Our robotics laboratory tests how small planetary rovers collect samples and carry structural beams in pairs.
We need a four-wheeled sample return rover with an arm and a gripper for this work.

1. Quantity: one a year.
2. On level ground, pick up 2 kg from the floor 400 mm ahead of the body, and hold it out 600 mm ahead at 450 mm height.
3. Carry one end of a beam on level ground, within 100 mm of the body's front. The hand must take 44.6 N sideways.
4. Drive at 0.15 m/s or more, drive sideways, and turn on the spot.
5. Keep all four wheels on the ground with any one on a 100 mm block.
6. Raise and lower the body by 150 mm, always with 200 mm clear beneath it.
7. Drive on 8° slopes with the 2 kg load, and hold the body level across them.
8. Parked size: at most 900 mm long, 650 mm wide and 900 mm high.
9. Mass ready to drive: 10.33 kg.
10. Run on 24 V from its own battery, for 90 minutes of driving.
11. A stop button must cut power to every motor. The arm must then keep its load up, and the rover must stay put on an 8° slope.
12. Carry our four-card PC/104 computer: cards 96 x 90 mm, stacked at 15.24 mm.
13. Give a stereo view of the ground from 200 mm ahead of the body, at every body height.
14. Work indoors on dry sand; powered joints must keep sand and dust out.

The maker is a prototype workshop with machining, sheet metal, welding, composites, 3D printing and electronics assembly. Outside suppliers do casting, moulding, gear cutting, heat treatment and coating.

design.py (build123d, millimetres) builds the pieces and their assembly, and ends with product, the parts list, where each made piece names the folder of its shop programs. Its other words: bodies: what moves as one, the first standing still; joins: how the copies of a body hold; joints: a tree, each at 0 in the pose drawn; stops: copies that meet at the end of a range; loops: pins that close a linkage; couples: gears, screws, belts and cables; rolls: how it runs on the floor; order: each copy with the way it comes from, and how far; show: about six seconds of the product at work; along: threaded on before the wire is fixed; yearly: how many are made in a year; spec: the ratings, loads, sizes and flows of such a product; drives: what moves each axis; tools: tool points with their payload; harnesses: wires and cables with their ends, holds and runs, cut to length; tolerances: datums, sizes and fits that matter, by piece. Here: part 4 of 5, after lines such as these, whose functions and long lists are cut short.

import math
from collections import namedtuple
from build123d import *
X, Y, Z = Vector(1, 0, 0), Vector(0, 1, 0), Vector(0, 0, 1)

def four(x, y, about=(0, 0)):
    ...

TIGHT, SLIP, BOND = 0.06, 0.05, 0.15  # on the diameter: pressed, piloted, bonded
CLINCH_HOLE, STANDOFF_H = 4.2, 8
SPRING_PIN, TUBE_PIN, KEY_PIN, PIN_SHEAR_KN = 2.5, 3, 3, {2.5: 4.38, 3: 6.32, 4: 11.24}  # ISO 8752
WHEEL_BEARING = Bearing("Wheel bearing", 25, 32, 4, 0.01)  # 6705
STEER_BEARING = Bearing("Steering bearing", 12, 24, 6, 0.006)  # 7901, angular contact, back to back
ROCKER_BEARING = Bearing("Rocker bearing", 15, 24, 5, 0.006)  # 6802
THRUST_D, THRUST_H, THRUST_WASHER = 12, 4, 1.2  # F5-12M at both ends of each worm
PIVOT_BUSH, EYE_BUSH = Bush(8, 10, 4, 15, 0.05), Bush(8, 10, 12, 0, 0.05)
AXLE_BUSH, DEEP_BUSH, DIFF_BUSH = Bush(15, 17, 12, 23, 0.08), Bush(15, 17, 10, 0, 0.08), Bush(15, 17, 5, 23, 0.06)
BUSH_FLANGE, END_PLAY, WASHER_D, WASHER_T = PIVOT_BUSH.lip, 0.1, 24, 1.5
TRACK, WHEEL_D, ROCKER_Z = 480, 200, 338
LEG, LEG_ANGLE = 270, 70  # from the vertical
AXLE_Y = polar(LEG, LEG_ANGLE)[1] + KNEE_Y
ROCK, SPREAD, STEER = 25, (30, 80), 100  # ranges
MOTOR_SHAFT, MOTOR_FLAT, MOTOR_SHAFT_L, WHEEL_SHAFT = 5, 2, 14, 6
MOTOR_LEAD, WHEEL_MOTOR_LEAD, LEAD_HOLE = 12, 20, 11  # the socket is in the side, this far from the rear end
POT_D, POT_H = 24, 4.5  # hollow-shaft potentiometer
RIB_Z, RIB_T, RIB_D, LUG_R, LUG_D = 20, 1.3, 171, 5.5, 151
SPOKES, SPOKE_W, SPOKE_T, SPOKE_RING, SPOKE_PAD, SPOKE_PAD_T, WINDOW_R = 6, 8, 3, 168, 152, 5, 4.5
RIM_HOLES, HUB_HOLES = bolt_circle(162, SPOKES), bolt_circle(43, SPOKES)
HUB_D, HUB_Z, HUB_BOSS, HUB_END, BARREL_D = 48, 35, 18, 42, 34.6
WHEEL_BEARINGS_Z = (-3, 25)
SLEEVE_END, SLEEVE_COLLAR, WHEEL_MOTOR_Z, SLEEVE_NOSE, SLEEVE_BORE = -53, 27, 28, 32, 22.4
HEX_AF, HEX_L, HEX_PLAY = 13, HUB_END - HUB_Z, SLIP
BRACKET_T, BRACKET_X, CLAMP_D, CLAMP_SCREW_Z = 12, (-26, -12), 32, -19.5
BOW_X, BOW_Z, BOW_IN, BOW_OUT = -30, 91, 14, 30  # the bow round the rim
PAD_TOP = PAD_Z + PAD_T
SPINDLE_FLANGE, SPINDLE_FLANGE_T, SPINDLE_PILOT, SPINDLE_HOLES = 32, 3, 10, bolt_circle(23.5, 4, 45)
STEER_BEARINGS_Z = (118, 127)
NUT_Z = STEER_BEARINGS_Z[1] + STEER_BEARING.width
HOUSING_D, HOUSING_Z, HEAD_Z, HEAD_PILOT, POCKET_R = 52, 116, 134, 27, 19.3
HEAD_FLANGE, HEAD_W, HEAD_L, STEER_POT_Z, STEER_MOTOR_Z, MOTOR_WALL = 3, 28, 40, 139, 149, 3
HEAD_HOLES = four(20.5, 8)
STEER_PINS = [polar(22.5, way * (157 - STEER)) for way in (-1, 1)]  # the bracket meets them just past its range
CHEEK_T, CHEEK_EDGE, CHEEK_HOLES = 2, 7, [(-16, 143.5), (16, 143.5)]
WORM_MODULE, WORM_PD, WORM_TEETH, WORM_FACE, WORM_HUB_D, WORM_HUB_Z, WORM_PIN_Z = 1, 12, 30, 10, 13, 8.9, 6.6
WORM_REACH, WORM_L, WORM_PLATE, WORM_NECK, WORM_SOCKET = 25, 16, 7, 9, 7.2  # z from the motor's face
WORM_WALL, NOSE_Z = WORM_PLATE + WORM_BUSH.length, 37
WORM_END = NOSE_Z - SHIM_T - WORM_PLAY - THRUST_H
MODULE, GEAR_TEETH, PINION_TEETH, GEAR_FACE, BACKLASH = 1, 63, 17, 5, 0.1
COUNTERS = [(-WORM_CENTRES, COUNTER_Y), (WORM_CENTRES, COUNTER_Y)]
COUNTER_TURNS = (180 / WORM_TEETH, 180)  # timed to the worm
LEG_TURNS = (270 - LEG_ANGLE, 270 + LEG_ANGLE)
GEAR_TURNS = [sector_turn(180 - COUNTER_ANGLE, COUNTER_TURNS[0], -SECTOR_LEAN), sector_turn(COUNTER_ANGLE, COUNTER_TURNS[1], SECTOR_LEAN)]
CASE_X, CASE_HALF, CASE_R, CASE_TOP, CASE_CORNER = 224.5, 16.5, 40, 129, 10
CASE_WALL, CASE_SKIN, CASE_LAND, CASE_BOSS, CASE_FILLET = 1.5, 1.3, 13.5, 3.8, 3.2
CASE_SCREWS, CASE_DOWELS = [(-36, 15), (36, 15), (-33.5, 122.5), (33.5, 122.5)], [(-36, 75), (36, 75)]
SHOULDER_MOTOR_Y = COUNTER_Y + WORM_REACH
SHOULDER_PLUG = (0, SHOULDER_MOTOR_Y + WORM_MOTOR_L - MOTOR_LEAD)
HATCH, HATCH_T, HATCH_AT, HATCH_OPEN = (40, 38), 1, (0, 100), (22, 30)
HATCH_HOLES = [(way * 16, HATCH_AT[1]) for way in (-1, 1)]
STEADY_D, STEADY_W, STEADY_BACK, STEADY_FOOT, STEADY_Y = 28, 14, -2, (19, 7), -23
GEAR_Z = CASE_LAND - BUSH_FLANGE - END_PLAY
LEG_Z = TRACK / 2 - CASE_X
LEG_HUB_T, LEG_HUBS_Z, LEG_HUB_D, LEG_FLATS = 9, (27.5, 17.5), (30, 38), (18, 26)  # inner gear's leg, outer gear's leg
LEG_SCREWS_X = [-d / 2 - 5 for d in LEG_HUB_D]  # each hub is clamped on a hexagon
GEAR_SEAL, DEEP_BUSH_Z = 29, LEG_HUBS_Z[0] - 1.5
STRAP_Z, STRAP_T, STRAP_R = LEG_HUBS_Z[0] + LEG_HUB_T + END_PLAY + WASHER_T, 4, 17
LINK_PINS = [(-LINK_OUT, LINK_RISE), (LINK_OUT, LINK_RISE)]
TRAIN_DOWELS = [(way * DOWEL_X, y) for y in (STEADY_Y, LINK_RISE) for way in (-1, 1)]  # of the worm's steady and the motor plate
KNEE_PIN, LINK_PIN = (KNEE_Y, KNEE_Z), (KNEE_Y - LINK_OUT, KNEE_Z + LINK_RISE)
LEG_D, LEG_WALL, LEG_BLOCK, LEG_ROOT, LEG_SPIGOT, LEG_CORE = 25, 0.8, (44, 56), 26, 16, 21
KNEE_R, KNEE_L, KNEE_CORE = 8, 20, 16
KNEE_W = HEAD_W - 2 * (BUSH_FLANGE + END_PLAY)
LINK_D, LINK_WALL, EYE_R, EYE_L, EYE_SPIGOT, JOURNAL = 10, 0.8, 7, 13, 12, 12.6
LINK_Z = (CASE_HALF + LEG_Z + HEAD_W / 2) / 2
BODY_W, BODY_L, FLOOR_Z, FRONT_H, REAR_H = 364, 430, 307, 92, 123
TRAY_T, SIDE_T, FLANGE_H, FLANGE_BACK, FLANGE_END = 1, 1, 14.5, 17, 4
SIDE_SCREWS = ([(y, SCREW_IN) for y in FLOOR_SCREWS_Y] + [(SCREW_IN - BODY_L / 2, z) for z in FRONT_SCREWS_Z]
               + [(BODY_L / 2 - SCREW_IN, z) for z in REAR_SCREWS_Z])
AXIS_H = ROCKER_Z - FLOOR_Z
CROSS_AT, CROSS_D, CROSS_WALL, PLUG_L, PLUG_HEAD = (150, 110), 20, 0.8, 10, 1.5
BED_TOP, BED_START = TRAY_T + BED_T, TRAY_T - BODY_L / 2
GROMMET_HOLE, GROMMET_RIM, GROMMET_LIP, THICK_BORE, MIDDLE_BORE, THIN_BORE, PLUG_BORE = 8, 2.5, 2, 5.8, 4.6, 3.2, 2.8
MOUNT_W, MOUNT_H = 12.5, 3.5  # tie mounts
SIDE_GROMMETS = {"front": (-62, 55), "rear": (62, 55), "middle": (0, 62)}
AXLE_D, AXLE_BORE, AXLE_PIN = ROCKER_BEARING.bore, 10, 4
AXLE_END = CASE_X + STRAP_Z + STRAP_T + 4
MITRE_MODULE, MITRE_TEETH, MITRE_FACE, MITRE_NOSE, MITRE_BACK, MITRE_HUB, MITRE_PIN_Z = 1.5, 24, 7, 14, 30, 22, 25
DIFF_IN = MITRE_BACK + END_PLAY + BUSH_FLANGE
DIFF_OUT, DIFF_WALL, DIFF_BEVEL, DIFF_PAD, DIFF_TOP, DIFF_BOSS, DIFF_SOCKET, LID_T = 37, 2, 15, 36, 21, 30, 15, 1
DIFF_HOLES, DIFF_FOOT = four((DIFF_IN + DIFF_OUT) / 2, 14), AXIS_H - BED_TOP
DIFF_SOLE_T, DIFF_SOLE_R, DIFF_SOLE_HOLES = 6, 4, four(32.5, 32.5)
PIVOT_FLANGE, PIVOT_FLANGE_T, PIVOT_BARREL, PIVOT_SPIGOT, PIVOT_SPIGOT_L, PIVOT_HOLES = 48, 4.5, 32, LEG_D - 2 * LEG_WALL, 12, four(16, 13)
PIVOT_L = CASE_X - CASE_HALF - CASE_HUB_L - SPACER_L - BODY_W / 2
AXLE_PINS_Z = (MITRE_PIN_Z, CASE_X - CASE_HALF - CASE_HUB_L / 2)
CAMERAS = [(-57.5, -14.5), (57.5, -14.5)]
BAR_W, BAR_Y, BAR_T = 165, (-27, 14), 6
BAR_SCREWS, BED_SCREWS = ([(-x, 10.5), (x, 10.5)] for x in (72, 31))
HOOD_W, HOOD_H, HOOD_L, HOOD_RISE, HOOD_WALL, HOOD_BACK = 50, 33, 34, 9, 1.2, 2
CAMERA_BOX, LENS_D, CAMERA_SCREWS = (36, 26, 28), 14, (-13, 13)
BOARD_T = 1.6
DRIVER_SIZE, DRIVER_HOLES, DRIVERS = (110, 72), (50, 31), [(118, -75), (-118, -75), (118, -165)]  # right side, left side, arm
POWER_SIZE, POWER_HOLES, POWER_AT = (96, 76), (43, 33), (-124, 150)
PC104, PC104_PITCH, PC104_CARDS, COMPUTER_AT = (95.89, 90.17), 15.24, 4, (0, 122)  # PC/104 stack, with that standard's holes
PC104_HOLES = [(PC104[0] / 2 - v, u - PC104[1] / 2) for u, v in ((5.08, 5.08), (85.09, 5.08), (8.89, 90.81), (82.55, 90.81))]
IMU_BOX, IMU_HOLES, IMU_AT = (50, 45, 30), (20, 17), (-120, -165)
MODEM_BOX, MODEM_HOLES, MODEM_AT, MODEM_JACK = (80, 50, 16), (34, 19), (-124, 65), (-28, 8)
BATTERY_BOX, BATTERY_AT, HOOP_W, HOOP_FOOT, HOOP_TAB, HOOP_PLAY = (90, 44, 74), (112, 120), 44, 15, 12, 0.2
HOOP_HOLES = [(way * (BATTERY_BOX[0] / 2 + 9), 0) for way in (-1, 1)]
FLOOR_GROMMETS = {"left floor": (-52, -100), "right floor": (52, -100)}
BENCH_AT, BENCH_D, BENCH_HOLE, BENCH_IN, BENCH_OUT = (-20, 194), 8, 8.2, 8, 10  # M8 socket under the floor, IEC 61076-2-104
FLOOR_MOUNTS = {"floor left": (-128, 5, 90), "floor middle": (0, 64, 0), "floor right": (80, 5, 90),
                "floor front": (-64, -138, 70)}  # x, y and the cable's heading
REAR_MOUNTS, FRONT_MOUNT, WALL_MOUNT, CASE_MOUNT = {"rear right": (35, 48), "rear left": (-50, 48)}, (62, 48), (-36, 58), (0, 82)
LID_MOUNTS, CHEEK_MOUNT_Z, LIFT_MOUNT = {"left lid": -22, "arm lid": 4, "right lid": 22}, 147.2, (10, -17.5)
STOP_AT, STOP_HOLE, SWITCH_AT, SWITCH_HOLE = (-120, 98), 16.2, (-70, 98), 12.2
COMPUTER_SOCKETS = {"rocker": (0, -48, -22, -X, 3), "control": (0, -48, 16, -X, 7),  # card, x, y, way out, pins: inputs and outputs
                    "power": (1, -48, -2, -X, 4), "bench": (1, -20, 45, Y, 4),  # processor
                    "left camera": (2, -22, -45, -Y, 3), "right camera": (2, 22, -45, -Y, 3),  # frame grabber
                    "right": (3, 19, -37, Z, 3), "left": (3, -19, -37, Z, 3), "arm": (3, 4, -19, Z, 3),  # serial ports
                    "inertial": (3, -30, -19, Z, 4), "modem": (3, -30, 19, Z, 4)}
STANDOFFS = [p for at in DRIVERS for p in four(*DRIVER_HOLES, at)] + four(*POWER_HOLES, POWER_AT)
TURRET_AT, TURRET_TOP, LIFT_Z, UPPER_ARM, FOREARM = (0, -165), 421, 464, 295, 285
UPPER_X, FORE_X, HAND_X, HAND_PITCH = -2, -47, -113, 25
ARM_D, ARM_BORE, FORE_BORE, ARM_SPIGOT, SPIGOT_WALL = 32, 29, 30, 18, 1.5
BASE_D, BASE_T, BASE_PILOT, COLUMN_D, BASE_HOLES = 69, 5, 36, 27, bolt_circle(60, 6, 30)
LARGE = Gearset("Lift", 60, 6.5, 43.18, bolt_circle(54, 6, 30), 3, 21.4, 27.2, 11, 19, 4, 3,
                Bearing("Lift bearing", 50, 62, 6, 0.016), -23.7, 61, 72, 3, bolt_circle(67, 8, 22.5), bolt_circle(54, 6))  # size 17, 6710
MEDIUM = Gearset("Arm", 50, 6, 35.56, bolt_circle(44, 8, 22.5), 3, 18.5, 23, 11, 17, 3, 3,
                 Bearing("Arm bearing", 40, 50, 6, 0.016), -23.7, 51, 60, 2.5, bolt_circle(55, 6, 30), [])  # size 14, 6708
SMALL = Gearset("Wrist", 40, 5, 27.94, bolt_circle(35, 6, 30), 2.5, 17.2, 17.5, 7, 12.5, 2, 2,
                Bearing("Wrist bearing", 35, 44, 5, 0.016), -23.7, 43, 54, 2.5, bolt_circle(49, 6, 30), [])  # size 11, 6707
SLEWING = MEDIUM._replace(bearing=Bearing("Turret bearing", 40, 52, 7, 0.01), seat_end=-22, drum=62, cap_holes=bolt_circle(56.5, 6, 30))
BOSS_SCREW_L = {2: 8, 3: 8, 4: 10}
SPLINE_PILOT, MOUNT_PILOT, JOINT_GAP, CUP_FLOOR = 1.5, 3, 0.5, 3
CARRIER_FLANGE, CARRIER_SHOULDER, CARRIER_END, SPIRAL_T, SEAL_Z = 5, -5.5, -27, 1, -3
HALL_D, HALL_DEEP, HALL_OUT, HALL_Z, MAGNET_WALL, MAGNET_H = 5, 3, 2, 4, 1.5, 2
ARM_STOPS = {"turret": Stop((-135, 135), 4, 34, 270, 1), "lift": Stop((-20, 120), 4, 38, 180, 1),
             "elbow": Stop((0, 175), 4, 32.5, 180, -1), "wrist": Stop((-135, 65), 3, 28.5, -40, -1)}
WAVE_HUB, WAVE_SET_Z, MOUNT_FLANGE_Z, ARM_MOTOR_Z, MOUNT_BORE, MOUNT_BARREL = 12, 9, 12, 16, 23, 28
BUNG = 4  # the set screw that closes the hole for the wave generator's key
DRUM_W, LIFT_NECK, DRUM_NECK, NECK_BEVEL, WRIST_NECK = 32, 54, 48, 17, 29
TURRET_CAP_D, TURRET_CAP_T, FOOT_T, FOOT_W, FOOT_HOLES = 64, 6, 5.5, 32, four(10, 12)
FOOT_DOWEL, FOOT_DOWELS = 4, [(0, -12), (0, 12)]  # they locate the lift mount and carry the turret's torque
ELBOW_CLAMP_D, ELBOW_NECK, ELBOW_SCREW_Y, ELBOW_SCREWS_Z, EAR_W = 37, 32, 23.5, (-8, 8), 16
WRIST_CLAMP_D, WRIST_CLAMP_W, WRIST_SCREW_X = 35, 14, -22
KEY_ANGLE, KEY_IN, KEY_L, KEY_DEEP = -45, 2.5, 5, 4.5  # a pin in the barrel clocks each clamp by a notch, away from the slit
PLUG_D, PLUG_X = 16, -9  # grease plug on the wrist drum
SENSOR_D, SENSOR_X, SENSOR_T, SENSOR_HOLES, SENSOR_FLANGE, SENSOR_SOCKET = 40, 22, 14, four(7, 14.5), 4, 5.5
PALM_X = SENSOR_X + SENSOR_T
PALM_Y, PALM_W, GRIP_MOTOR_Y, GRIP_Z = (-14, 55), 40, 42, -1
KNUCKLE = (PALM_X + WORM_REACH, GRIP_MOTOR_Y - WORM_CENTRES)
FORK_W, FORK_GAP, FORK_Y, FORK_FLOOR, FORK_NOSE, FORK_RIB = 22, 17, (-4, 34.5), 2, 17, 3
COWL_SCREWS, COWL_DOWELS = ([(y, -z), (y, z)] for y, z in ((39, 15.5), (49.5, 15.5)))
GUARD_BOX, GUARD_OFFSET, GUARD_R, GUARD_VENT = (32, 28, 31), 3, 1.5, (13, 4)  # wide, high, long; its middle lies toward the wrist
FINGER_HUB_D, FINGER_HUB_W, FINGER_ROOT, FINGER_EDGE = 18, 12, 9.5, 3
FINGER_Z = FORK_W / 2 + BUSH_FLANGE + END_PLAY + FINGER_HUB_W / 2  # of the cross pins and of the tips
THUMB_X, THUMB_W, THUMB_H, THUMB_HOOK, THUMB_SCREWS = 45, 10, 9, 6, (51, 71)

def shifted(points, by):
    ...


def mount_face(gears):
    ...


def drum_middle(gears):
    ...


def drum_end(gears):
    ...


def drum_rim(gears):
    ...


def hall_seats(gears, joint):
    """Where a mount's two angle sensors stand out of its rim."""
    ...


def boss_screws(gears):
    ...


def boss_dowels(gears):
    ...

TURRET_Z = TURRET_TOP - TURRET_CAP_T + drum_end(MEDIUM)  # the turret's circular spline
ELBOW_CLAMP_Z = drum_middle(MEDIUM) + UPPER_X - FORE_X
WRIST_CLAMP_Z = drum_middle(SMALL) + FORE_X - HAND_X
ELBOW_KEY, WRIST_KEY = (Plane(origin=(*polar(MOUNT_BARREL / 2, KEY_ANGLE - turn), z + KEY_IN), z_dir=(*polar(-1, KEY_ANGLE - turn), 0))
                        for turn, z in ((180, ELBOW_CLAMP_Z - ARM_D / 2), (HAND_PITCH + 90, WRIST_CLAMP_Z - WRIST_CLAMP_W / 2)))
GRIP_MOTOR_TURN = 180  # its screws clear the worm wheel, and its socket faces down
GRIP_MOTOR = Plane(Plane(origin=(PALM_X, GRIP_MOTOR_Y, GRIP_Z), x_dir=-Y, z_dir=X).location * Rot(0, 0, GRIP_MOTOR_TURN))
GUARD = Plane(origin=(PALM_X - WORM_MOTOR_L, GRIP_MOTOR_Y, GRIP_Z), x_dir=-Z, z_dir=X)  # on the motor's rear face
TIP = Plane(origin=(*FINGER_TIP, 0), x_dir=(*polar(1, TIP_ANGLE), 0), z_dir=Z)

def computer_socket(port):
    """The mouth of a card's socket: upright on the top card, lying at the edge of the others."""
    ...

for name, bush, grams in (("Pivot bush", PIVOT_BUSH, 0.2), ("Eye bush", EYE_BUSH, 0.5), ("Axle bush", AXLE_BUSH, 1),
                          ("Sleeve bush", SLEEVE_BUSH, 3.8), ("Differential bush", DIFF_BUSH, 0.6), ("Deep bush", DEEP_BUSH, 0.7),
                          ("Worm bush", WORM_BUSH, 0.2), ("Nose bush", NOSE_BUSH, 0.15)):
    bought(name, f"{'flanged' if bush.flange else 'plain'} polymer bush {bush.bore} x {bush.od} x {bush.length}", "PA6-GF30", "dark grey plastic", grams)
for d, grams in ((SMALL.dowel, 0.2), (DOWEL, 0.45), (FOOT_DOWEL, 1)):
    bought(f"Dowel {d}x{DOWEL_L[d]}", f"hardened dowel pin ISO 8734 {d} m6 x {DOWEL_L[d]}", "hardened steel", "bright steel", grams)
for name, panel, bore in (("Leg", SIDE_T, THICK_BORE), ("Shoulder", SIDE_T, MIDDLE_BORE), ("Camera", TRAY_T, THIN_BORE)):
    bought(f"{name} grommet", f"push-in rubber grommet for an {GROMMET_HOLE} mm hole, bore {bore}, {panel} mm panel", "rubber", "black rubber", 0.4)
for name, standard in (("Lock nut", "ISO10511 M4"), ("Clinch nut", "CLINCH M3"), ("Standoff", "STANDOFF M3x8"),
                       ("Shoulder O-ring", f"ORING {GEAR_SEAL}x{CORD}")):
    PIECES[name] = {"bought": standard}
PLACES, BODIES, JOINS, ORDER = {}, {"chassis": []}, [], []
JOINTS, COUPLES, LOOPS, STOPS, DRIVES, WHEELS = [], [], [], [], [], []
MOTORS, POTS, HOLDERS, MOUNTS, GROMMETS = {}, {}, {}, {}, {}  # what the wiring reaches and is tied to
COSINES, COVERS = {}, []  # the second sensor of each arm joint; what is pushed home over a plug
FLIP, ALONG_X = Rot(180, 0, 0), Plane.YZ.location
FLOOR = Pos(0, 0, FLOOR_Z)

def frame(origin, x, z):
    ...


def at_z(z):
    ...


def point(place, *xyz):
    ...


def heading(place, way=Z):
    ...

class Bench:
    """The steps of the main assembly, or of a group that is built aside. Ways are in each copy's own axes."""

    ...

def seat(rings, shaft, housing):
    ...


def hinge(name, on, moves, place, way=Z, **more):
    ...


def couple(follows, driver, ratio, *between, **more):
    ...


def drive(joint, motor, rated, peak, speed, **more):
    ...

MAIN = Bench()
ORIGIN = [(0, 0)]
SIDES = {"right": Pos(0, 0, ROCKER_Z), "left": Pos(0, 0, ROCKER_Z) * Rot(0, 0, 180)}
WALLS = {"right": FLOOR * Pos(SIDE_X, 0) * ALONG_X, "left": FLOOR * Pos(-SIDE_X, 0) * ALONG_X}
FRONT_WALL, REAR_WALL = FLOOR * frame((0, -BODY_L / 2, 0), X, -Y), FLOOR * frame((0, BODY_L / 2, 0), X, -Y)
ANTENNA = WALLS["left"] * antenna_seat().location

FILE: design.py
def build_tray():
    """The tray with all that stands on its floor."""
    inside = FLOOR * at_z(TRAY_T)
    tray = MAIN.put("Tray", FLOOR, "chassis")
    MAIN.put("Clinch nut", [WALLS["right"] * Pos(*p, -TRAY_T) * FLIP for p in SIDE_SCREWS], "chassis", travel=10, press=tray)
    MAIN.put("Clinch nut", [WALLS["left"] * Pos(*p, TRAY_T) for p in SIDE_SCREWS], "chassis", travel=10, press=tray)
    MAIN.put("Clinch nut", [FLOOR * Pos(*p) * FLIP for p in shifted(HOOP_HOLES, BATTERY_AT)], "chassis", travel=10, press=tray)
    MAIN.put("Standoff", [FLOOR * Pos(*p) for p in STANDOFFS], "chassis", -Z, 15, press=tray)
    for name, at in FLOOR_GROMMETS.items():
        MAIN.grommet(name, "Camera", tray, inside * Pos(*at))
    MAIN.put("Bench socket", FLOOR * Pos(*BENCH_AT), "chassis", -Z, 20)
    MAIN.put("Bench socket nut", inside * Pos(*BENCH_AT), "chassis", travel=20)
    for name, (x, y, turn) in FLOOR_MOUNTS.items():
        MAIN.tie_mount(name, tray, inside * Pos(x, y) * Rot(0, 0, turn))
    for name, at in REAR_MOUNTS.items():
        MAIN.tie_mount(name, tray, REAR_WALL * Pos(*at, TRAY_T))
    MAIN.tie_mount("front wall", tray, FRONT_WALL * frame((*FRONT_MOUNT, -TRAY_T), Y - X, -Z))
    MAIN.put("Arm bed", inside, "chassis", travel=130)

    head = Bench("stereo head")
    head.put("Camera bar", FRONT_WALL, "chassis")
    head.put("Camera", [FRONT_WALL * Pos(*p) for p in CAMERAS], "chassis", -Z)
    head.put("Camera hood", [FRONT_WALL * Pos(*p, BAR_T) for p in CAMERAS], "chassis")
    head.screws("Cap", 2.5, 12, FRONT_WALL * at_z(BAR_T + HOOD_BACK), [(x + dx, y) for x, y in CAMERAS for dx in CAMERA_SCREWS], "chassis")
    MAIN.take(head, FRONT_WALL)
    MAIN.screws_below("Button", 3, 6, FRONT_WALL * at_z(-TRAY_T), BAR_SCREWS, "chassis")
    MAIN.screws_below("Button", 3, 8, FRONT_WALL * at_z(-BED_TOP), BED_SCREWS, "chassis")

    boards = FLOOR * at_z(STANDOFF_H)
    MAIN.put("Driver board", [boards * Pos(*p) * Rot(0, 0, turn) for p, turn in zip(DRIVERS, (0, 0, 180))], "chassis", travel=60)
    MAIN.put("Power board", boards * Pos(*POWER_AT), "chassis", travel=130)
    MAIN.screws("Button", 3, 6, boards * at_z(BOARD_T), STANDOFFS, "chassis")
    for piece, at, hole_at in (("Computer", COMPUTER_AT, PC104_HOLES), ("Inertial unit", IMU_AT, four(*IMU_HOLES)), ("Modem", MODEM_AT, four(*MODEM_HOLES))):
        MAIN.put(piece, inside * Pos(*at), "chassis", travel=55)
        MAIN.screws_below("Button", 3, 6, FLOOR, shifted(hole_at, at), "chassis")
    MAIN.tie_mount("modem lid", "Modem-1", inside * frame((*MODEM_AT, MODEM_BOX[2]), Y, Z))
    MAIN.put("Battery", inside * Pos(*BATTERY_AT), "chassis", travel=130)
    MAIN.put("Battery strap", inside * Pos(*BATTERY_AT), "chassis", travel=130)
    MAIN.screws("Button", 3, 6, inside * Pos(*BATTERY_AT, TRAY_T), HOOP_HOLES, "chassis")
    MAIN.put("Stop button", REAR_WALL * Pos(*STOP_AT) * FLIP, "chassis")
    MAIN.put("Stop button nut", REAR_WALL * Pos(*STOP_AT, TRAY_T), "chassis")
    MAIN.put("Main switch", REAR_WALL * Pos(*SWITCH_AT) * FLIP, "chassis", -Z, 48)
    MAIN.put("Switch nut", REAR_WALL * Pos(*SWITCH_AT) * FLIP, "chassis", travel=30)


def build_walls():
    """Side walls, cross tube and antenna."""
    for side, way in (("right", 1), ("left", -1)):
        wall, outside = Bench(f"{side} wall"), SIDES[side] * Pos(BODY_W / 2, 0) * ALONG_X
        sheet = wall.put(f"{side.title()} wall", WALLS[side], "chassis")
        for name, (y, z) in SIDE_GROMMETS.items():
            wall.grommet(f"{side} {name}", "Shoulder" if name == "middle" else "Leg", sheet, outside * Pos(way * y, z - AXIS_H))
        if side == "left":
            wall.tie_mount("left wall", sheet, WALLS[side] * Pos(*WALL_MOUNT) * Rot(0, 0, 120))
            wall.put("Antenna", ANTENNA, "chassis")
            wall.put("Antenna nut", ANTENNA * at_z(-SIDE_T) * FLIP, "chassis", travel=15)
        MAIN.take(wall, outside)
        MAIN.screws("Button", 3, 6, outside, [(way * y, z - AXIS_H) for y, z in SIDE_SCREWS], "chassis")
    cross, ends = Bench("cross member"), [WALLS["right"] * Pos(*CROSS_AT), WALLS["left"] * Pos(*CROSS_AT) * FLIP]
    bar = cross.put("Cross tube", WALLS["left"] * Pos(*CROSS_AT, PLUG_HEAD), "chassis")
    for end in ends:
        cross.put("Tube plug", end, "chassis", glue=bar)
    MAIN.take(cross, FLOOR)
    for end in ends:
        MAIN.screws("Button", 4, 10, end * at_z(SIDE_T), ORIGIN, "chassis")


def build_differential():
    """Two spider gears turn the rockers by equal and opposite angles; gives each half shaft with its pivot housing."""
    box, nest, centre, pivots = Bench("differential"), Bench("gear nest"), SIDES["right"], {}
    case = box.put("Differential case", centre, "chassis")
    axles = {side: place * ALONG_X for side, place in SIDES.items()}
    spiders = {end: centre * Rot(0, 0, turn) * ALONG_X * Rot(0, 0, 180 / MITRE_TEETH) for end, turn in (("front", -90), ("rear", 90))}
    for axis in (axles | spiders).values():
        box.put("Differential bush", axis * at_z(DIFF_IN) * FLIP, "chassis", travel=12, press=case)
    for axle in axles.values():
        box.put("Axle tube", axle * at_z(DIFF_OUT), "chassis", glue=case)
    gears = {end: nest.put("Idler mitre gear" if end == "front" else "Mitre gear", (axles | spiders)[end], f"{end} {'rocker' if end in axles else 'spider'}")
             for end in ("right", "front", "left", "rear")}
    box.take(nest, centre)
    cross = box.put("Spider shaft", spiders["rear"], "rear spider", travel=85)
    box.pin(AXLE_PIN, MITRE_HUB, spiders["rear"] * at_z(MITRE_PIN_Z), Y, "rear spider", gears["rear"], cross)
    JOINS.append([box.potentiometer("rocker", centre * frame(Y * DIFF_OUT, Z, Y), "chassis", "rear spider", Z, -Y, lugs=True), cross, "press"])
    for side, axle in axles.items():
        hinge(f"{side} rocker", "chassis", f"{side} rocker", centre * Pos(axle.z_axis.direction * CASE_X), X, range=[-ROCK, ROCK], lifted=True,
              holds_by="load")  # passive: the ground under the wheels moves it
    for end, axis in spiders.items():
        hinge(f"{end} spider", "chassis", f"{end} spider", centre * Pos(axis.z_axis.direction * DIFF_IN), Y)
        couple(f"{end} spider", "right rocker", 1 if end == "front" else -1, gears[end], gears["right"])
    couple("left rocker", "front spider", -1, gears["left"], gears["front"])
    MAIN.take(box, centre, travel=130)
    MAIN.screws_below("Button", 3, 10, FLOOR, DIFF_SOLE_HOLES, "chassis")
    for side, axle in axles.items():
        body, pivot, outside = f"{side} rocker", Bench(f"{side} pivot"), axle * at_z(BODY_W / 2)
        housing = pivot.put("Pivot housing", outside, "chassis")
        rings = pivot.bearing(ROCKER_BEARING, outside * at_z(PIVOT_L - ROCKER_BEARING.width), body, "chassis")
        MAIN.take(pivot, outside)
        MAIN.screws_below("Button", 3, 6, outside * at_z(-SIDE_T), PIVOT_HOLES, "chassis")
        shaft = MAIN.put("Half shaft", axle, body, travel=210)
        seat([rings], shaft, housing)
        MAIN.pin(AXLE_PIN, MITRE_HUB, axle * at_z(MITRE_PIN_Z), Y, body, gears[side], shaft)
        MAIN.put("Shaft spacer", outside * at_z(PIVOT_L), body, travel=90)
        pivots[side] = shaft, housing
    lid = MAIN.put("Differential lid", centre * at_z(DIFF_TOP), "chassis", travel=90)
    for name, x in LID_MOUNTS.items():
        MAIN.tie_mount(name, lid, centre * frame((x, 0, DIFF_TOP + LID_T), Y, Z))
    MAIN.screws("Button", 3, 6, centre * at_z(DIFF_TOP + LID_T), DIFF_HOLES, "chassis")
    return pivots


def worm_drive(bench, joint, place, body, plate, turn):
    """Motor, worm and its two thrust bearings on a plate."""
    worm_body = f"{joint} worm"
    washers = ("Thrust bearing housing washer", body), ("Thrust bearing shaft washer", worm_body)
    motor = bench.motor(joint, "Worm", place, body, worm_body, WORM_WALL, turn)
    bench.unit(place * at_z(WORM_PLATE - THRUST_WASHER), *washers)
    bench.put("Worm bush", place * at_z(WORM_WALL), body, press=plate)
    worm = bench.put("Worm", place * Rot(0, 0, turn), worm_body)
    bench.unit(place * at_z(WORM_END + THRUST_WASHER) * FLIP, *washers, -Z)
    hinge(worm_body, body, worm_body, place)
    return motor, worm


def build_shoulder(side, shaft, pivot):
    """One worm turns two countershafts opposite ways, and each of them the gear of one leg."""
    joint, body, place = f"{side} shoulder", f"{side} rocker", SIDES[side] * Pos(CASE_X, 0) * ALONG_X
    corners = [f"{side} {end}" for end in (("front", "rear") if side == "right" else ("rear", "front"))]
    train, motor_at = Bench(f"{joint} train"), place * frame((0, SHOULDER_MOTOR_Y, 0), Z, -Y)
    nose = Bench(f"{joint} steady")
    plate, steady = train.put("Motor plate", motor_at, body), nose.put("Worm steady", place, body)
    nose.put("Nose bush", motor_at * at_z(NOSE_Z) * FLIP, body, press=steady)
    nose.put("Worm shim", motor_at * at_z(NOSE_Z) * FLIP, body, travel=10)
    for turn in (0, 180):
        land = place * Rot(0, turn, 0) * at_z(CASE_LAND)
        nose.dowels(land, TRAIN_DOWELS[:2], body, steady)
        train.dowels(land, TRAIN_DOWELS[2:], body, plate)
    motor, worm = worm_drive(train, joint, motor_at, body, plate, -90)
    train.take(nose, motor_at, travel=20)
    pinions, wheels, gears = [], [], []
    for k, piece in enumerate(("Sensed countershaft", "Countershaft")):
        counter, axis = Bench(f"{corners[k]} countershaft"), place * Pos(*COUNTERS[k]) * Rot(0, 0, COUNTER_TURNS[k]) * Rot(180 * k, 0, 0)
        pinions.append(counter.put(piece, axis, counter.name))
        wheels.append(counter.put("Worm wheel", axis, counter.name))
        counter.pin(SPRING_PIN, 12, axis * at_z(WORM_PIN_Z), X, counter.name, pinions[k], wheels[k])
        counter.put("Countershaft spacer", axis * at_z(WORM_HUB_Z), counter.name)
        train.take(counter, place, X * (2 * k - 1), 20)
        hinge(counter.name, body, counter.name, place * Pos(*COUNTERS[k]), -Z)

    box = Bench(joint)
    case = box.put("Shoulder case", place, body)
    box.put("Pivot bush", [place * Pos(*p, -CASE_LAND) for p in COUNTERS], body, press=case)
    COVERS.append(("Plug grommet", place * Pos(*SHOULDER_PLUG, -CASE_HALF) * FLIP, body, {"snap": case}))
    for p in CASE_DOWELS:
        box.pin(3, 10, place * Pos(*p, -1), Z, body, case)
    for k, piece in enumerate(("Inner leg gear", "Outer leg gear")):
        sleeve, leg = Bench(f"{corners[k]} gear"), f"{corners[k]} leg"
        gears.append(sleeve.put(piece, place * Rot(0, 0, GEAR_TURNS[k]), leg))
        if k == 0:
            sleeve.put("Deep bush", place * at_z(DEEP_BUSH_Z - DEEP_BUSH.length) * FLIP, leg, travel=50, press=gears[k])
            sleeve.put("Axle bush", place * at_z(-GEAR_Z) * FLIP, leg, press=gears[k])
        else:
            sleeve.put("Sleeve bush", place * at_z(GEAR_Z - GEAR_FACE) * FLIP, leg, press=gears[k])
            sleeve.put("Shoulder O-ring", place * at_z((CASE_LAND + CASE_HALF) / 2), leg)
        box.take(sleeve, place)
        if k == 0:
            box.take(train, place)
            box.screws_below("Button", 4, 10, place * at_z(-CASE_HALF), LINK_PINS, body)
    lid = Bench(f"{joint} cover")
    cover = lid.put("Shoulder cover", place, body)
    lid.put("Pivot bush", [place * Pos(*p, CASE_LAND) * FLIP for p in COUNTERS], body, press=cover)
    lid.put("Shoulder hatch", place * at_z(CASE_HALF), body)
    lid.screws("Button", 3, 6, place * at_z(CASE_HALF + HATCH_T), HATCH_HOLES, body)
    box.take(lid, place)
    box.screws_below("Button", 3, 25, place * at_z(-CASE_HALF), CASE_SCREWS, body)
    for turn in (0, 180):
        box.screws("Countersunk", 3, 10, place * Rot(0, turn, 0) * at_z(CASE_HALF), [(0, STEADY_Y)], body)
    rotor = box.potentiometer(joint, place * Pos(*COUNTERS[0], -CASE_HALF - POT_H), body, f"{corners[0]} countershaft", -Z, Y - X / 2, lugs=True)
    JOINS.append([rotor, pinions[0], "press"])
    box.tie_mount(joint, case, place * frame((*CASE_MOUNT, -CASE_HALF), Y, -Z), body)
    MAIN.take(box, place, travel=90)
    stop = MAIN.pin(AXLE_PIN, PIVOT_BARREL, place * at_z(AXLE_PINS_Z[1] - CASE_X), Y, body, case, shaft)
    STOPS.extend({"joint": body, "at": way * ROCK, "between": [stop, pivot]} for way in (-1, 1))

    spread, spur = [SPREAD[0] - LEG_ANGLE, SPREAD[1] - LEG_ANGLE], GEAR_TEETH / PINION_TEETH
    hinge(joint, body, f"{corners[0]} leg", place * at_z(LEG_Z), -Z, range=spread)
    hinge(f"{corners[1]} leg", body, f"{corners[1]} leg", place * at_z(LEG_Z), -Z, range=[-spread[1], -spread[0]])
    couple(f"{corners[0]} countershaft", joint, -spur, pinions[0], gears[0])
    couple(f"{joint} worm", f"{corners[0]} countershaft", -WORM_TEETH, worm, wheels[0])
    couple(f"{corners[1]} countershaft", f"{joint} worm", 1 / WORM_TEETH, wheels[1], worm)
    couple(f"{corners[1]} leg", f"{corners[1]} countershaft", -1 / spur, gears[1], pinions[1])
    drive(joint, motor, 25, 35, 5)

    for k in (1, 0):
        build_leg(corners[k], k, place, gears[k], body)
    MAIN.put("Thrust washer", place * at_z(STRAP_Z - WASHER_T), body)
    MAIN.put("Shoulder post", [place * Pos(*p, CASE_HALF) for p in LINK_PINS], body)
    MAIN.put("Shoulder strap", place * at_z(STRAP_Z), body)
    MAIN.screws("Cap", 4, 40, place * at_z(STRAP_Z + STRAP_T), LINK_PINS, body)
    MAIN.put("Axle circlip", place * at_z(STRAP_Z + STRAP_T), body, travel=15, snap=shaft)
    MAIN.put("Shaft plug", place * at_z(AXLE_END - CASE_X), body, travel=15, press=shaft)
    for k in (0, 1):
        build_corner(corners[k], SIDES[side] * Pos(TRACK / 2, (2 * k - 1) * AXLE_Y, WHEEL_D / 2 - ROCKER_Z), k)


def build_leg(corner, k, shoulder, gear, rocker):
    """A leg and the parallel link that keeps its steering axis upright."""
    leg, along = Bench(f"{corner} leg"), shoulder * Rot(0, 0, LEG_TURNS[k])
    hub = leg.put(("Outer leg hub", "Inner leg hub")[k], along, leg.name, clamp=gear)
    shank = leg.put("Leg tube", along * Pos(LEG_BLOCK[1], 0, LEG_Z) * ALONG_X, leg.name, glue=hub)
    knee_at = along * Pos(LEG, 0, LEG_Z)
    knee = leg.put("Knee fitting", knee_at, leg.name, X, glue=shank)
    for x, fitting in ((LEG_BLOCK[1] + LEG_SPIGOT / 2, hub), (LEG - KNEE_L - LEG_SPIGOT / 2, knee)):
        leg.pin(TUBE_PIN, LEG_D + 1, along * Pos(x, 0, LEG_Z), Z, leg.name, shank, fitting)
    for turn in (0, 180):
        leg.put("Pivot bush", knee_at * Rot(turn, 0, 0) * at_z(KNEE_W / 2), leg.name, press=knee)
    leg.put("Knee post", knee_at * at_z(-HEAD_W / 2), f"{corner} knuckle")
    MAIN.take(leg, shoulder)
    MAIN.screws("Cap", 4, 16, along * frame((LEG_SCREWS_X[k], -EAR_W / 2, LEG_HUBS_Z[k] + LEG_HUB_T / 2), X, -Y), ORIGIN, leg.name)
    HOLDERS[leg.name] = shank, along * at_z(LEG_Z)

    link, top = Bench(f"{corner} link"), shoulder * Pos(*LINK_PINS[k], LINK_Z) * Rot(0, 0, LEG_TURNS[k])
    rod, low = link.put("Link tube", top * Pos(EYE_L, 0) * ALONG_X, link.name), top * Pos(LEG, 0) * Rot(0, 0, 180)
    for end in (top, low):
        eye = link.put("Link eye", end, link.name, -X, glue=rod)
        link.pin(SPRING_PIN, LINK_D, end * Pos(EYE_L + EYE_SPIGOT / 2, 0), Z, link.name, rod, eye)
        link.put("Eye bush", end * at_z(EYE_BUSH.length / 2), link.name, press=eye)
    link.put("Link post", low * at_z(LEG_Z + HEAD_W / 2 - LINK_Z) * FLIP, f"{corner} knuckle")
    MAIN.take(link, shoulder)
    hinge(f"{corner} knee", leg.name, f"{corner} knuckle", knee_at)
    hinge(link.name, rocker, link.name, top)
    LOOPS.append({"between": [link.name, f"{corner} knuckle"], "at": point(low, 0, 0, 0), "axis": heading(low)})

def build_corner(corner, place, k):
    """Steering unit, bracket, drive and wheel; place is the wheel's centre, with x outward."""
    knuckle, fork, wheel, steering = (f"{corner} {part}" for part in ("knuckle", "fork", "wheel", "steering"))
    tower, axle, unit = place * Rot(0, 0, 180 * k), place * frame((0, 0, 0), -Z, X), Bench(f"{corner} corner")
    bracket = unit.put("Wheel bracket", place, fork)
    spindle = unit.put("Steering spindle", place, fork)
    unit.screws("Countersunk", 3, 10, place * at_z(PAD_TOP + SPINDLE_FLANGE_T), SPINDLE_HOLES, fork)
    rings = [unit.bearing(STEER_BEARING, place * at_z(STEER_BEARINGS_Z[0]), fork, knuckle)]
    housing = unit.put("Steering housing", place, knuckle)
    for p in STEER_PINS:
        unit.pin(3, 12, place * Pos(*p, HOUSING_Z + 1.5), Z, knuckle, housing)
    rings.append(unit.bearing(STEER_BEARING, place * at_z(STEER_BEARINGS_Z[1]), fork, knuckle))
    seat(rings, spindle, housing)
    unit.put("Spindle nut", place * at_z(NUT_Z), fork)
    top = Bench(f"{corner} steering head")
    head = top.put("Steering head", tower, knuckle)
    steer_motor = top.motor(steering, "Steering", tower * frame((0, 0, STEER_MOTOR_Z), Y, -Z), knuckle, fork, MOTOR_WALL, 180 * k + 90)
    JOINS.append([top.potentiometer(steering, tower * at_z(STEER_POT_Z), knuckle, fork, -Z, -Y), spindle, "press"])
    top.screws("Set", 3, 8, tower * frame((0, (POT_D - BOND) / 2 + 8, STEER_POT_Z + POT_H / 2), X, Y), ORIGIN, knuckle)
    top.put("Sleeve grommet", tower * frame((0, -HEAD_L / 2, STEER_POT_Z + POT_H / 2), X, -Y), knuckle, travel=15, press=head)
    unit.take(top, place)
    cheeks = [unit.put("Steering cheek", tower * ALONG_X * at_z(z), knuckle, way) for z, way in ((-HEAD_W / 2 - CHEEK_T, -Z), (HEAD_W / 2, Z))]
    unit.screws("Button", 3, 8, tower * ALONG_X * at_z(HEAD_W / 2 + CHEEK_T), CHEEK_HOLES, knuckle)
    unit.screws_below("Button", 3, 8, tower * ALONG_X * at_z(-HEAD_W / 2 - CHEEK_T), CHEEK_HOLES, knuckle)
    unit.screws("Cap", 3, 8, tower * at_z(HEAD_Z + HEAD_FLANGE), HEAD_HOLES, knuckle)
    unit.tie_mount(f"{corner} cheek", cheeks[k], place * frame((-HEAD_W / 2 - CHEEK_T, 0, CHEEK_MOUNT_Z), (1 - 2 * k) * Y - Z / 8, -X), knuckle)

    sleeve = unit.put("Drive sleeve", axle, fork, travel=60, clamp=bracket)
    unit.screws("Cap", 4, 12, place * frame((sum(BRACKET_X) / 2, BRACKET_T / 2, CLAMP_SCREW_Z), X, Y), ORIGIN, fork)
    wheel_motor = unit.motor(wheel, "Wheel", axle * at_z(WHEEL_MOTOR_Z), fork, wheel, SLEEVE_NOSE - WHEEL_MOTOR_Z)
    unit.put("Motor cap", axle * at_z(SLEEVE_END) * FLIP, fork, press=sleeve)
    rings = [unit.bearing(WHEEL_BEARING, axle * at_z(WHEEL_BEARINGS_Z[0]), fork, wheel)]
    barrel = unit.put("Hub barrel", axle, wheel, travel=50)
    rings.append(unit.bearing(WHEEL_BEARING, axle * at_z(WHEEL_BEARINGS_Z[1]), fork, wheel))
    seat(rings, sleeve, barrel)
    unit.put("Wheel circlip", axle * at_z(WHEEL_BEARINGS_Z[1] + WHEEL_BEARING.width), fork, travel=20, snap=sleeve)
    unit.put("Drive hexagon", axle * at_z(HUB_END - HEX_L), wheel)
    unit.screws("Set", 3, 3, axle * frame((MOTOR_FLAT + 3, 0, HUB_END - HEX_L / 2), Z, X), ORIGIN, wheel)
    tyre = Bench(wheel)
    rim = tyre.put("Rim", axle, wheel)
    tyre.put("Spoked hub", axle, wheel)
    tyre.screws_below("Button", 3, 6, axle * at_z(RIB_Z - RIB_T), RIM_HOLES, wheel)
    unit.take(tyre, axle, travel=90)
    unit.screws("Cap", 2.5, 8, axle * at_z(HUB_Z + SPOKE_T), HUB_HOLES, wheel)

    MAIN.take(unit, tower, -Y)
    pins, across = [((1 - 2 * k) * y, z) for y, z in (KNEE_PIN, LINK_PIN)], place * ALONG_X
    MAIN.screws("Cap", 4, 40, across * at_z(HEAD_W / 2 + CHEEK_T), pins, knuckle)
    MAIN.put("Lock nut", [across * Pos(*p, -HEAD_W / 2 - CHEEK_T) * FLIP for p in pins], knuckle, travel=15)
    hinge(steering, knuckle, fork, place * at_z(NUT_Z), range=[-STEER, STEER])
    hinge(wheel, fork, wheel, Pos(place.position), X)
    drive(steering, steer_motor, 2, 3, 30)
    drive(wheel, wheel_motor, 4.3, 6.5, 120, brake=True)
    WHEELS.append([wheel, rim])
    HOLDERS[corner] = place, 1 - 2 * k, bracket


def gear_unit(joint, gears, place, out, on, moves):
    """Carrier, bearings and drum with the flexspline. The circular spline goes on last, in view, while the cup is still round."""
    unit, shell, output = (Bench(f"{joint} {part}") for part in ("gear unit", "drum", "output"))
    name = gears.name
    sleeve = unit.put("Turret carrier" if gears is SLEWING else f"{name} carrier", place, on)
    unit.put(f"{name} O-ring", place * at_z(SEAL_Z), on, -Z)
    rings = [unit.bearing(gears.bearing, place * at_z(CARRIER_SHOULDER - gears.bearing.width), on, moves, -Z)]
    drum = shell.put(f"{joint.title()} drum", out, moves)
    shell.put(f"{name} ring magnet", place * at_z(drum_rim(gears) - MAGNET_H), moves, glue=drum)
    if gears is not SLEWING:
        shell.stop_pin(joint, place, drum_rim(gears), Z, moves, drum)
    unit.take(shell, place, -Z, 40)
    rings.append(unit.bearing(gears.bearing, place * at_z(gears.seat_end), on, moves, -Z, 12))
    seat(rings, sleeve, drum)
    if gears is SLEWING:
        unit.put("Turret nut", place * at_z(gears.seat_end) * FLIP, on, travel=12, glue=sleeve)  # set to the preload, and locked with retaining compound
    else:
        unit.put(f"{name} circlip", place * at_z(gears.seat_end - SPIRAL_T), on, -Z, 10, snap=sleeve)
    cap = output.put(f"{joint.title()} cap", out, moves)
    output.dowels(out * at_z(-gears.cup), boss_dowels(gears), moves, cap, gears.dowel)
    if gears is SLEWING:
        output.dowels(Pos(*TURRET_AT, TURRET_TOP), FOOT_DOWELS, moves, cap, FOOT_DOWEL)
    flexspline = output.put(f"{name} flexspline", out, moves)
    output.screws("Cap", gears.boss_screw, BOSS_SCREW_L[gears.boss_screw], out * at_z(CUP_FLOOR - gears.cup), boss_screws(gears), moves)
    unit.take(output, place, -Z, 40)
    unit.screws_below("Cap", 2.5, 8, out * at_z(drum_end(gears) - gears.cap), gears.cap_holes, moves)
    unit.put(f"{name} circular spline", place, on, travel=15)
    return unit, drum, flexspline


def arm_joint(bench, joint, motor_kind, gears, place, on, moves, mount, turn):
    """A gearmotor and a strain wave set between a mount and a drum, which is turned by turn on it. The wave generator enters the
    meshed splines last, while its motor turns it slowly."""
    rotor, rim = f"{joint} rotor", gears.drum / 2 - 1
    if gears is SLEWING:
        bench.stop_pin(joint, place, mount_face(gears), -Z, on, mount)
    motor = bench.motor(joint, motor_kind, place * at_z(ARM_MOTOR_Z) * FLIP, on, rotor, MOTOR_WALL, 180)
    wave = bench.put(f"{gears.name} wave generator", place, rotor, -Z)
    bench.screws("Set", 3, 3, place * frame((-MOTOR_FLAT - 3, 0, WAVE_SET_Z), Z, -X), ORIGIN, rotor, travel=35)
    bench.screws("Set", BUNG, BUNG, place * frame((-rim, 0, WAVE_SET_Z), Z, -X), ORIGIN, on)
    for leads, plane in zip((POTS, COSINES), hall_seats(gears, joint)):
        at = place * plane.location
        leads[joint] = {"on": bench.put("Angle sensor", at, on, travel=10, glue=mount), "by": "lead", "at": point(at, 0, 0, HALL_OUT), "out": heading(at)}
    unit, drum, flexspline = gear_unit(joint, gears, place, place * Rot(0, 0, turn), on, moves)
    bench.take(unit, place, -Z, 40)
    bench.screws("Cap", gears.screw, 16, place * at_z(MOUNT_FLANGE_Z), gears.holes, on)
    hinge(rotor, on, rotor, place)
    return motor, drum, (wave, flexspline)


TURRET = frame((*TURRET_AT, TURRET_Z), -X, -Z)
LIFT = frame((UPPER_X - drum_middle(LARGE), TURRET_AT[1], LIFT_Z), -Z, X)
ELBOW = frame((FORE_X - drum_middle(MEDIUM), TURRET_AT[1], LIFT_Z + UPPER_ARM), Z, X)
HAND = Pos(HAND_X, TURRET_AT[1], LIFT_Z + UPPER_ARM - FOREARM) * Rot(HAND_PITCH, 0, 0) * frame((0, 0, 0), -Y, -X)
WRIST = HAND * at_z(-WRIST_CLAMP_Z) * Rot(0, 0, HAND_PITCH + 90)


def build_arm():
    base, elbow, wrist = Bench("turret"), Bench("elbow"), Bench("wrist")
    axes = (("turret", base, SLEWING, TURRET, "chassis", "turret", "Arm pedestal", 0, -1),
            ("lift", MAIN, LARGE, LIFT, "turret", "upper arm", "Lift mount", 0, 1),
            ("elbow", elbow, MEDIUM, ELBOW, "upper arm", "forearm", "Elbow mount", 0, -1),
            ("wrist", wrist, SMALL, WRIST, "hand", "forearm", "Wrist mount", 180, 1))
    drives = {"turret": ("Arm", 12, 36, 15), "lift": ("Lift", 25, 49, 10), "elbow": ("Elbow", 14, 27, 15), "wrist": ("Arm", 5, 11, 20)}
    drums = {}
    for joint, bench, gears, place, on, moves, mount, turn, way in axes:
        (kind, *rating), middle, travel = drives[joint], place * at_z(drum_middle(gears)), list(ARM_STOPS[joint].range)
        if joint == "wrist":  # its motor rides with the hand, which clears the body once the elbow has opened
            hinge(joint, moves, on, middle, Z * way, range=travel, after={"elbow": 90})
        else:
            hinge(joint, on, moves, middle, Z * way, range=travel)
        mount = bench.put(mount, place, on, -X)
        if joint == "lift":
            MAIN.screws("Button", 4, 12, Pos(*TURRET_AT, TURRET_TOP + FOOT_T), FOOT_HOLES, on)
        motor, drums[joint], unit = arm_joint(bench, joint, kind, gears, place, on, moves, mount, turn)
        couple(f"{joint} rotor", joint, 100 * way * (1 if joint == "wrist" else -1), *unit, unit=True)
        drive(joint, motor, *rating, brake=True)
        if joint == "turret":
            MAIN.take(base, FLOOR, travel=130)
            MAIN.screws_below("Button", 4, 10, FLOOR * Pos(*TURRET_AT), BASE_HOLES, "chassis")
    MAIN.tie_mount("turret", "Lift mount-1", LIFT * Pos(*LIFT_MOUNT, ARM_MOTOR_Z), "turret")
    root, clamp_at = frame((UPPER_X, TURRET_AT[1], LIFT_Z), -Y, Z), ELBOW * at_z(ELBOW_CLAMP_Z) * Rot(0, 0, 180)
    upper = MAIN.put("Carbon tube", root * at_z(LIFT_NECK), "upper arm", glue=drums["lift"])
    clamp = MAIN.put("Elbow clamp", clamp_at, "upper arm", -X, glue=upper, clamp="Elbow mount-1")
    for z, fitting in ((LIFT_NECK + ARM_SPIGOT / 2, drums["lift"]), (UPPER_ARM - ELBOW_NECK - ARM_SPIGOT / 2, clamp)):
        MAIN.pin(TUBE_PIN, ARM_D, root * at_z(z), Y, "upper arm", upper, fitting)
    wrist.put("Grease plug", WRIST * Rot(0, 0, 180) * frame((PLUG_X, SMALL.drum / 2, drum_middle(SMALL)), X, Y), "forearm")
    wrist.pin(KEY_PIN, KEY_L, WRIST * WRIST_KEY.location * FLIP, Z, "hand", "Wrist mount-1")
    elbow.pin(KEY_PIN, KEY_L, ELBOW * ELBOW_KEY.location * FLIP, Z, "upper arm", "Elbow mount-1")
    root = frame((FORE_X, TURRET_AT[1], HAND.position.Z), -Y, Z)
    fore = elbow.put("Forearm tube", root * at_z(WRIST_NECK), "forearm", -Z, glue=drums["elbow"])
    elbow.take(wrist, FLOOR, -Z)
    JOINS.append([fore, drums["wrist"], "glue"])
    for z, joint in ((WRIST_NECK + ARM_SPIGOT / 2, "wrist"), (FOREARM - DRUM_NECK - ARM_SPIGOT / 2, "elbow")):
        elbow.pin(TUBE_PIN, ARM_D, root * at_z(z), Y, "forearm", fore, drums[joint])
    MAIN.take(elbow, ELBOW, -Z, 70)
    MAIN.screws("Cap", 4, 16, clamp_at * frame((-EAR_W / 2, ELBOW_SCREW_Y, 0), Z, -X), [(z, 0) for z in ELBOW_SCREWS_Z], "upper arm")


def build_gripper():
    grip, knuckle = Bench("gripper"), HAND * Pos(*KNUCKLE)
    palm = grip.put("Gripper frame", HAND, "hand")
    for turn in (0, 180):
        grip.put("Pivot bush", knuckle * Rot(turn, 0, 0) * at_z(FORK_W / 2), "hand", press=palm)
    motor, worm = worm_drive(grip, "grip", HAND * GRIP_MOTOR.location, "hand", palm, 180 - GRIP_MOTOR_TURN)
    guard = grip.put("Encoder guard", HAND * GUARD.location, "hand", -Z, press=motor[0])
    grip.tie_mount("hand", guard, HAND * GUARD.location * frame((GUARD_OFFSET + GUARD_BOX[0] / 2, 0, MOTOR_LEAD), Z - Y, X), "hand")
    sensor = HAND * Pos(SENSOR_X, 0) * ALONG_X
    grip.put("Force sensor", sensor, "hand", -Z)
    grip.screws("Cap", 3, 12, sensor * at_z(SENSOR_T + WORM_PLATE), SENSOR_HOLES, "hand")
    wheel = grip.put("Worm wheel", knuckle * at_z(GRIP_Z), "fingers")
    grip.steps[-1] = {"put": [wheel], "path": [[2.3 * v for v in heading(HAND, -Y)], [40 * v for v in heading(HAND, X)]]}
    shaft = grip.put("Finger shaft", knuckle, "fingers", travel=50)
    grip.pin(SPRING_PIN, 12, knuckle * at_z(GRIP_Z + WORM_PIN_Z), X, "fingers", shaft, wheel)
    grip.dowels(HAND * Pos(PALM_X + WORM_WALL, 0) * ALONG_X, COWL_DOWELS, "hand", palm)
    nose = Bench("cowl")
    cowl = nose.put("Gripper cowl", HAND, "hand")
    nose.put("Nose bush", HAND * GRIP_MOTOR.location * at_z(NOSE_Z) * FLIP, "hand", press=cowl)
    nose.put("Worm shim", HAND * GRIP_MOTOR.location * at_z(NOSE_Z) * FLIP, "hand")
    grip.take(nose, HAND, X)
    grip.screws_below("Cap", 3, 16, HAND * Pos(PALM_X, 0) * ALONG_X, COWL_SCREWS, "hand")
    for piece, way in (("Right finger", -1), ("Left finger", 1)):
        at = knuckle * at_z(way * FINGER_Z)
        finger = grip.put(piece, knuckle, "fingers", Z * way)
        grip.pin(SPRING_PIN, FINGER_HUB_D, at, Y, "fingers", finger, shaft)
        pad = grip.put("Finger cap", at * TIP.location * ALONG_X, "fingers", press=finger)
    STOPS.append({"joint": "grip", "at": 0, "between": [pad, grip.put("Lower finger", HAND, "hand", -Y)]})
    grip.screws("Button", 4, 16, HAND * frame((0, FORK_Y[0] - THUMB_H, 0), X, -Y), [(x, 0) for x in THUMB_SCREWS], "hand")
    grip.put("Wrist clamp", HAND, "hand", -Y, clamp="Wrist mount-1")
    grip.screws_below("Cap", 3, 10, sensor * at_z(-SENSOR_FLANGE), SENSOR_HOLES, "hand")
    MAIN.take(grip, HAND, travel=35)
    MAIN.screws("Cap", 4, 16, HAND * frame((WRIST_SCREW_X, -EAR_W / 2, 0), X, -Y), ORIGIN, "hand")
    hinge("grip", "hand", "fingers", knuckle, range=[0, 60])
    couple("grip worm", "grip", WORM_TEETH, worm, wheel)
    drive("grip", motor, 4.5, 4.8, 20)


build_tray()
build_walls()
for side, pivot in build_differential().items():
    build_shoulder(side, *pivot)
build_arm()
build_gripper()
WIRED_AFTER = ORDER[-1]["put"][0]
for piece, place, body, join in COVERS:
    MAIN.put(piece, place, body, travel=10, **join)


# ---------------------------------------------------------------- Wiring

CHANNELS = range(1, 6)
LIMIT_KOHM = dict(zip(CHANNELS, (62, 180, 62, 180, 82)))
LIMIT_AMPS = {n: 64 / kohm for n, kohm in LIMIT_KOHM.items()}  # what each bridge lets through
FEED_AMPS, LOGIC_AMPS = round(sum(LIMIT_AMPS.values()), 1), 0.9  # one driver board with all its bridges at their limits; all the rest
ANGLE_CHANNELS = (1, 2, 3, 5)  # these have a second analogue input, for the arm's cosine sensors


def motor_nets(n):
    return [f"M{n}A", f"M{n}B", "+5V", "GND", f"ENC{n}A", f"ENC{n}B"]


def pot_nets(n):
    return ["+5V", "GND", f"POT{n}"]


def channel_nets(n):
    return [*motor_nets(n), *pot_nets(n), f"COS{n}" if n in ANGLE_CHANNELS else None]


# The nets on each plug, from pin 1 on
SENSOR_NETS, LINK_NETS = ["+5V", "GND", "FORCE_A", "FORCE_B"], ["LINK_A", "LINK_B", "GND"]
RAIL_NETS, CONTROL_NETS = ["+5V", "GND", "+12V", "GND"], ["ENABLE", "CLOSE", "VOLTS", "DRIVE_VOLTS", "DRIVE_AMPS", "BUTTON", "GND"]
DRIVER_PLUGS = {"J1": ["+24V", "GND", "RUN", "LOGIC"],
                "J2": channel_nets(1) + channel_nets(2), "J3": channel_nets(3) + channel_nets(4), "J4": channel_nets(5) + SENSOR_NETS, "J5": LINK_NETS}
FEEDS = {"right": "J4", "left": "J5", "arm": "J6"}
DRIVE_AMPS = round(len(FEEDS) * FEED_AMPS, 1)
POWER_PLUGS = {"J1": ["GND", "BATTERY"], "J2": ["LOGIC", "STANDBY", "MAIN", "FUSED"], "J3": ["LOGIC", "ARMED"], "J7": RAIL_NETS + CONTROL_NETS,
               **{ref: [name.upper(), "GND", "RUN", "LOGIC"] for name, ref in FEEDS.items()}}

HARNESSES = []
Cable = namedtuple("Cable", "kind d colours amps")  # PTFE cores in a thin FEP jacket
MOTOR_CABLE = Cable("6x0.08 PTFE robot cable", 2.7, ("red", "blue", "orange", "black", "white", "grey"), (1.1, 1.1, 0.03, 0.03, 0.03, 0.03))
POT_CABLE = Cable("3x0.08 white PTFE robot cable", 2, ("orange", "black", "yellow"), (0.01,) * 3)
HALL_CABLE = Cable("4x0.08 white PTFE robot cable", 2.2, ("orange", "black", "yellow", "green"), (0.02,) * 4)
DATA_CABLE = Cable("2x2x0.08 screened twisted pair PTFE robot cable", 2.8, ("red", "black", "blue", "white"), (0.2, 0.2, 0.05, 0.05))
FEED_CABLE = Cable("4x0.5 PTFE cable", 3.6, ("red", "black", "yellow", "orange"), (FEED_AMPS, FEED_AMPS, 0.05, 0.1))
RAIL_CABLE = Cable("4x0.22 PTFE cable", 2.9, ("red", "black", "yellow", "blue"), (1.6, 1.6, 0.5, 0.5))
CONTROL_CABLE = Cable("7x0.08 PTFE cable", 2.7, ("white", "brown", "green", "yellow", "grey", "blue", "black"), (0.01,) * 7)
LINK_CABLE = Cable("3x0.08 screened twisted pair cable", THIN_BORE, ("blue", "white", "black"), (0.05,) * 3)
CAMERA_CABLE = Cable("3x0.08 screened cable", THIN_BORE, ("red", "black", "yellow"), (0.1,) * 3)
KEYED = "by its label and length"
WORLD = Pos(0, 0, 0)


class Harness:
    """Points are given in the frame place, which may change from run to run."""

    def __init__(self, name, **more):
        self.name, self.place, self.ends, self.holds, self.runs, self.wires, self.cables = name, WORLD, {}, {}, [], [], []
        HARNESSES.append({"name": name, "ends": self.ends, "holds": self.holds, "runs": self.runs, "wires": self.wires, "cables": self.cables, **more})

    def end(self, name, on, by, at, out, **more):
        self.ends[name] = {"on": on, "by": by, "at": point(self.place, *at), "out": heading(self.place, out), **more}

    def board(self, name, board, ref, **more):
        self.ends[name] = {"board": board, "ref": ref, "keyed": KEYED, **more}

    def computer(self, port, **more):
        place = FLOOR * Pos(*COMPUTER_AT, TRAY_T) * computer_socket(port).location
        self.ends[port] = {"on": "Computer-1", "by": f"JST PH {COMPUTER_SOCKETS[port][-1]}", "at": point(place, 0, 0, 0), "out": heading(place),
                           "row": heading(place, X), "keyed": KEYED, **more}

    def tie(self, name, to, at, along):
        self.holds[name] = {"tie": to, "at": point(self.place, *at), "along": heading(self.place, along)}

    def mount(self, name, d):
        """A tie through one of the tie mounts, round a bundle d across."""
        to, place = MOUNTS[name]
        self.holds[name] = {"tie": to, "at": point(place, 0, 0, MOUNT_H + d / 2), "along": heading(place, X)}

    def tape(self, name, on, at, along):
        self.holds[name] = {"by": "tape", "on": on, "at": point(self.place, *at), "along": heading(self.place, along)}

    def grommet(self, name):
        by, place = GROMMETS[name]
        self.holds[name] = {"by": by, "at": point(place, 0, 0, -0.5), "along": heading(place)}

    def run(self, *via, cover=None):
        via = [point(self.place, *step) if isinstance(step, tuple) else step for step in via]
        self.runs.append({"via": via, "cover": cover} if cover else via)

    def wire(self, nets, start, first, end, sizes):
        self.wires.extend([net, f"{start}.{first + k}", f"{end}.{k + 1}", *size] for k, (net, size) in enumerate(zip(nets, sizes)))

    def cable(self, cable, nets, start, pins, end):
        """pins: those of start, or the first of a row of them."""
        pins = pins if isinstance(pins, tuple) else range(pins, pins + len(nets))
        cores = [[net, str(pin), str(k), *core] for k, (net, pin, *core) in enumerate(zip(nets, pins, cable.colours, cable.amps), 1)]
        self.cables.append({"kind": cable.kind, "d": cable.d, "from": start, "to": end, "cores": cores})

    def channel(self, n, joint, name):
        """One cable to a joint's motor and encoder, and one to its potentiometer or angle sensors, from channel n of a driver board."""
        plug, first = f"J{(n + 3) // 2}", 1 if n % 2 else 11
        self.ends[f"{name} motor"] = MOTORS[joint] | {"keyed": KEYED, "fitted_in_place": True}
        self.cable(MOTOR_CABLE, motor_nets(n), plug, first, f"{name} motor")
        first, (*supply, sine) = first + len(motor_nets(n)), pot_nets(n)
        if joint in COSINES:  # the tails of both sensors are spliced to one cable
            self.cable(HALL_CABLE, [*supply, sine, f"COS{n}"], plug, first, f"{name} splice")
            for end, sensors, net, pin in ((f"{name} sine", POTS, sine, 3), (f"{name} cosine", COSINES, f"COS{n}", 4)):
                self.ends[end] = sensors[joint]
                self.cable(POT_CABLE, [*supply, net], f"{name} splice", (1, 2, pin), end)
        elif joint in POTS:
            self.ends[f"{name} pot"] = POTS[joint]
            self.cable(POT_CABLE, pot_nets(n), plug, first, f"{name} pot")


def wire_corner(side, end, board, inside):
    corner, n = f"{side} {end}", 1 if end == "front" else 3
    loom, plug = Harness(f"{corner} corner".capitalize(), after=WIRED_AFTER), f"J{(n + 3) // 2}"
    loom.board(plug, board, plug, fitted_in_place=True)
    loom.channel(n, f"{corner} wheel", "wheel")
    loom.channel(n + 1, f"{corner} steering", "steering")
    loom.grommet(corner)
    loom.run(plug, inside, corner)
    shank, loom.place = HOLDERS[f"{corner} leg"]
    for name, along in (("hip", 140), ("shin", 200)):
        loom.tie(name, shank, (along, 0, -LEG_D / 2 - 3.1), X)
    loom.run(corner, 195, "hip", 61, "shin", cover="braid")
    loom.place, way, bracket = HOLDERS[corner]
    cheek = f"{corner} cheek"
    loom.mount(cheek, 6)
    loom.tie("bow", bracket, (BOW_X - BOW_OUT - 1.5, 0, BOW_Z + 2), Z)
    loom.run("shin", 120, (-30, 40 * way, 162), cheek, cover="braid")
    loom.run(cheek, 90, (-14, -28 * way, 175), "steering motor")
    tail, joint = Harness(f"{corner} angle".capitalize(), after=WIRED_AFTER), point(loom.place, -12, -29 * way, STEER_POT_Z + POT_H / 2)
    for one, other, out in ((loom, tail, -X), (tail, loom, X)):  # with this pair and its motors' plugs a corner comes off its leg
        one.ends["steering pot"] = {"by": "PicoBlade 3", "at": joint, "out": heading(loom.place, out), "body": f"{corner} knuckle",
                                    "mates": f"{other.name}.steering pot"}
    tail.ends["pot"] = POTS[f"{corner} steering"]
    tail.cable(POT_CABLE, pot_nets(n + 1), "steering pot", 1, "pot")
    tail.run("pot", 25, "steering pot")
    loom.run(cheek, 42, "steering pot")
    loom.run(cheek, 190, (-50, -42 * way, 160), (-82, -14 * way, 155), "bow")
    loom.run("bow", 90, (-36, 0, 48), "wheel motor")


def wire_shoulder(side, board, inside):
    joint = f"{side} shoulder"
    loom = Harness(joint.capitalize(), after=WIRED_AFTER)
    loom.board("J4", board, "J4", fitted_in_place=True)
    loom.channel(5, joint, "shoulder")
    loom.grommet(f"{side} middle")
    loom.mount(joint, 4.8)
    loom.place = SIDES[side] * Pos(CASE_X - CASE_HALF, 0) * ALONG_X
    loom.run("J4", inside, f"{side} middle", 70, joint)
    loom.run(joint, 58, (0, 105, -22), "shoulder motor")
    loom.run(joint, 85, (-12, 102, -6), (-28, 80, -4), "shoulder pot")
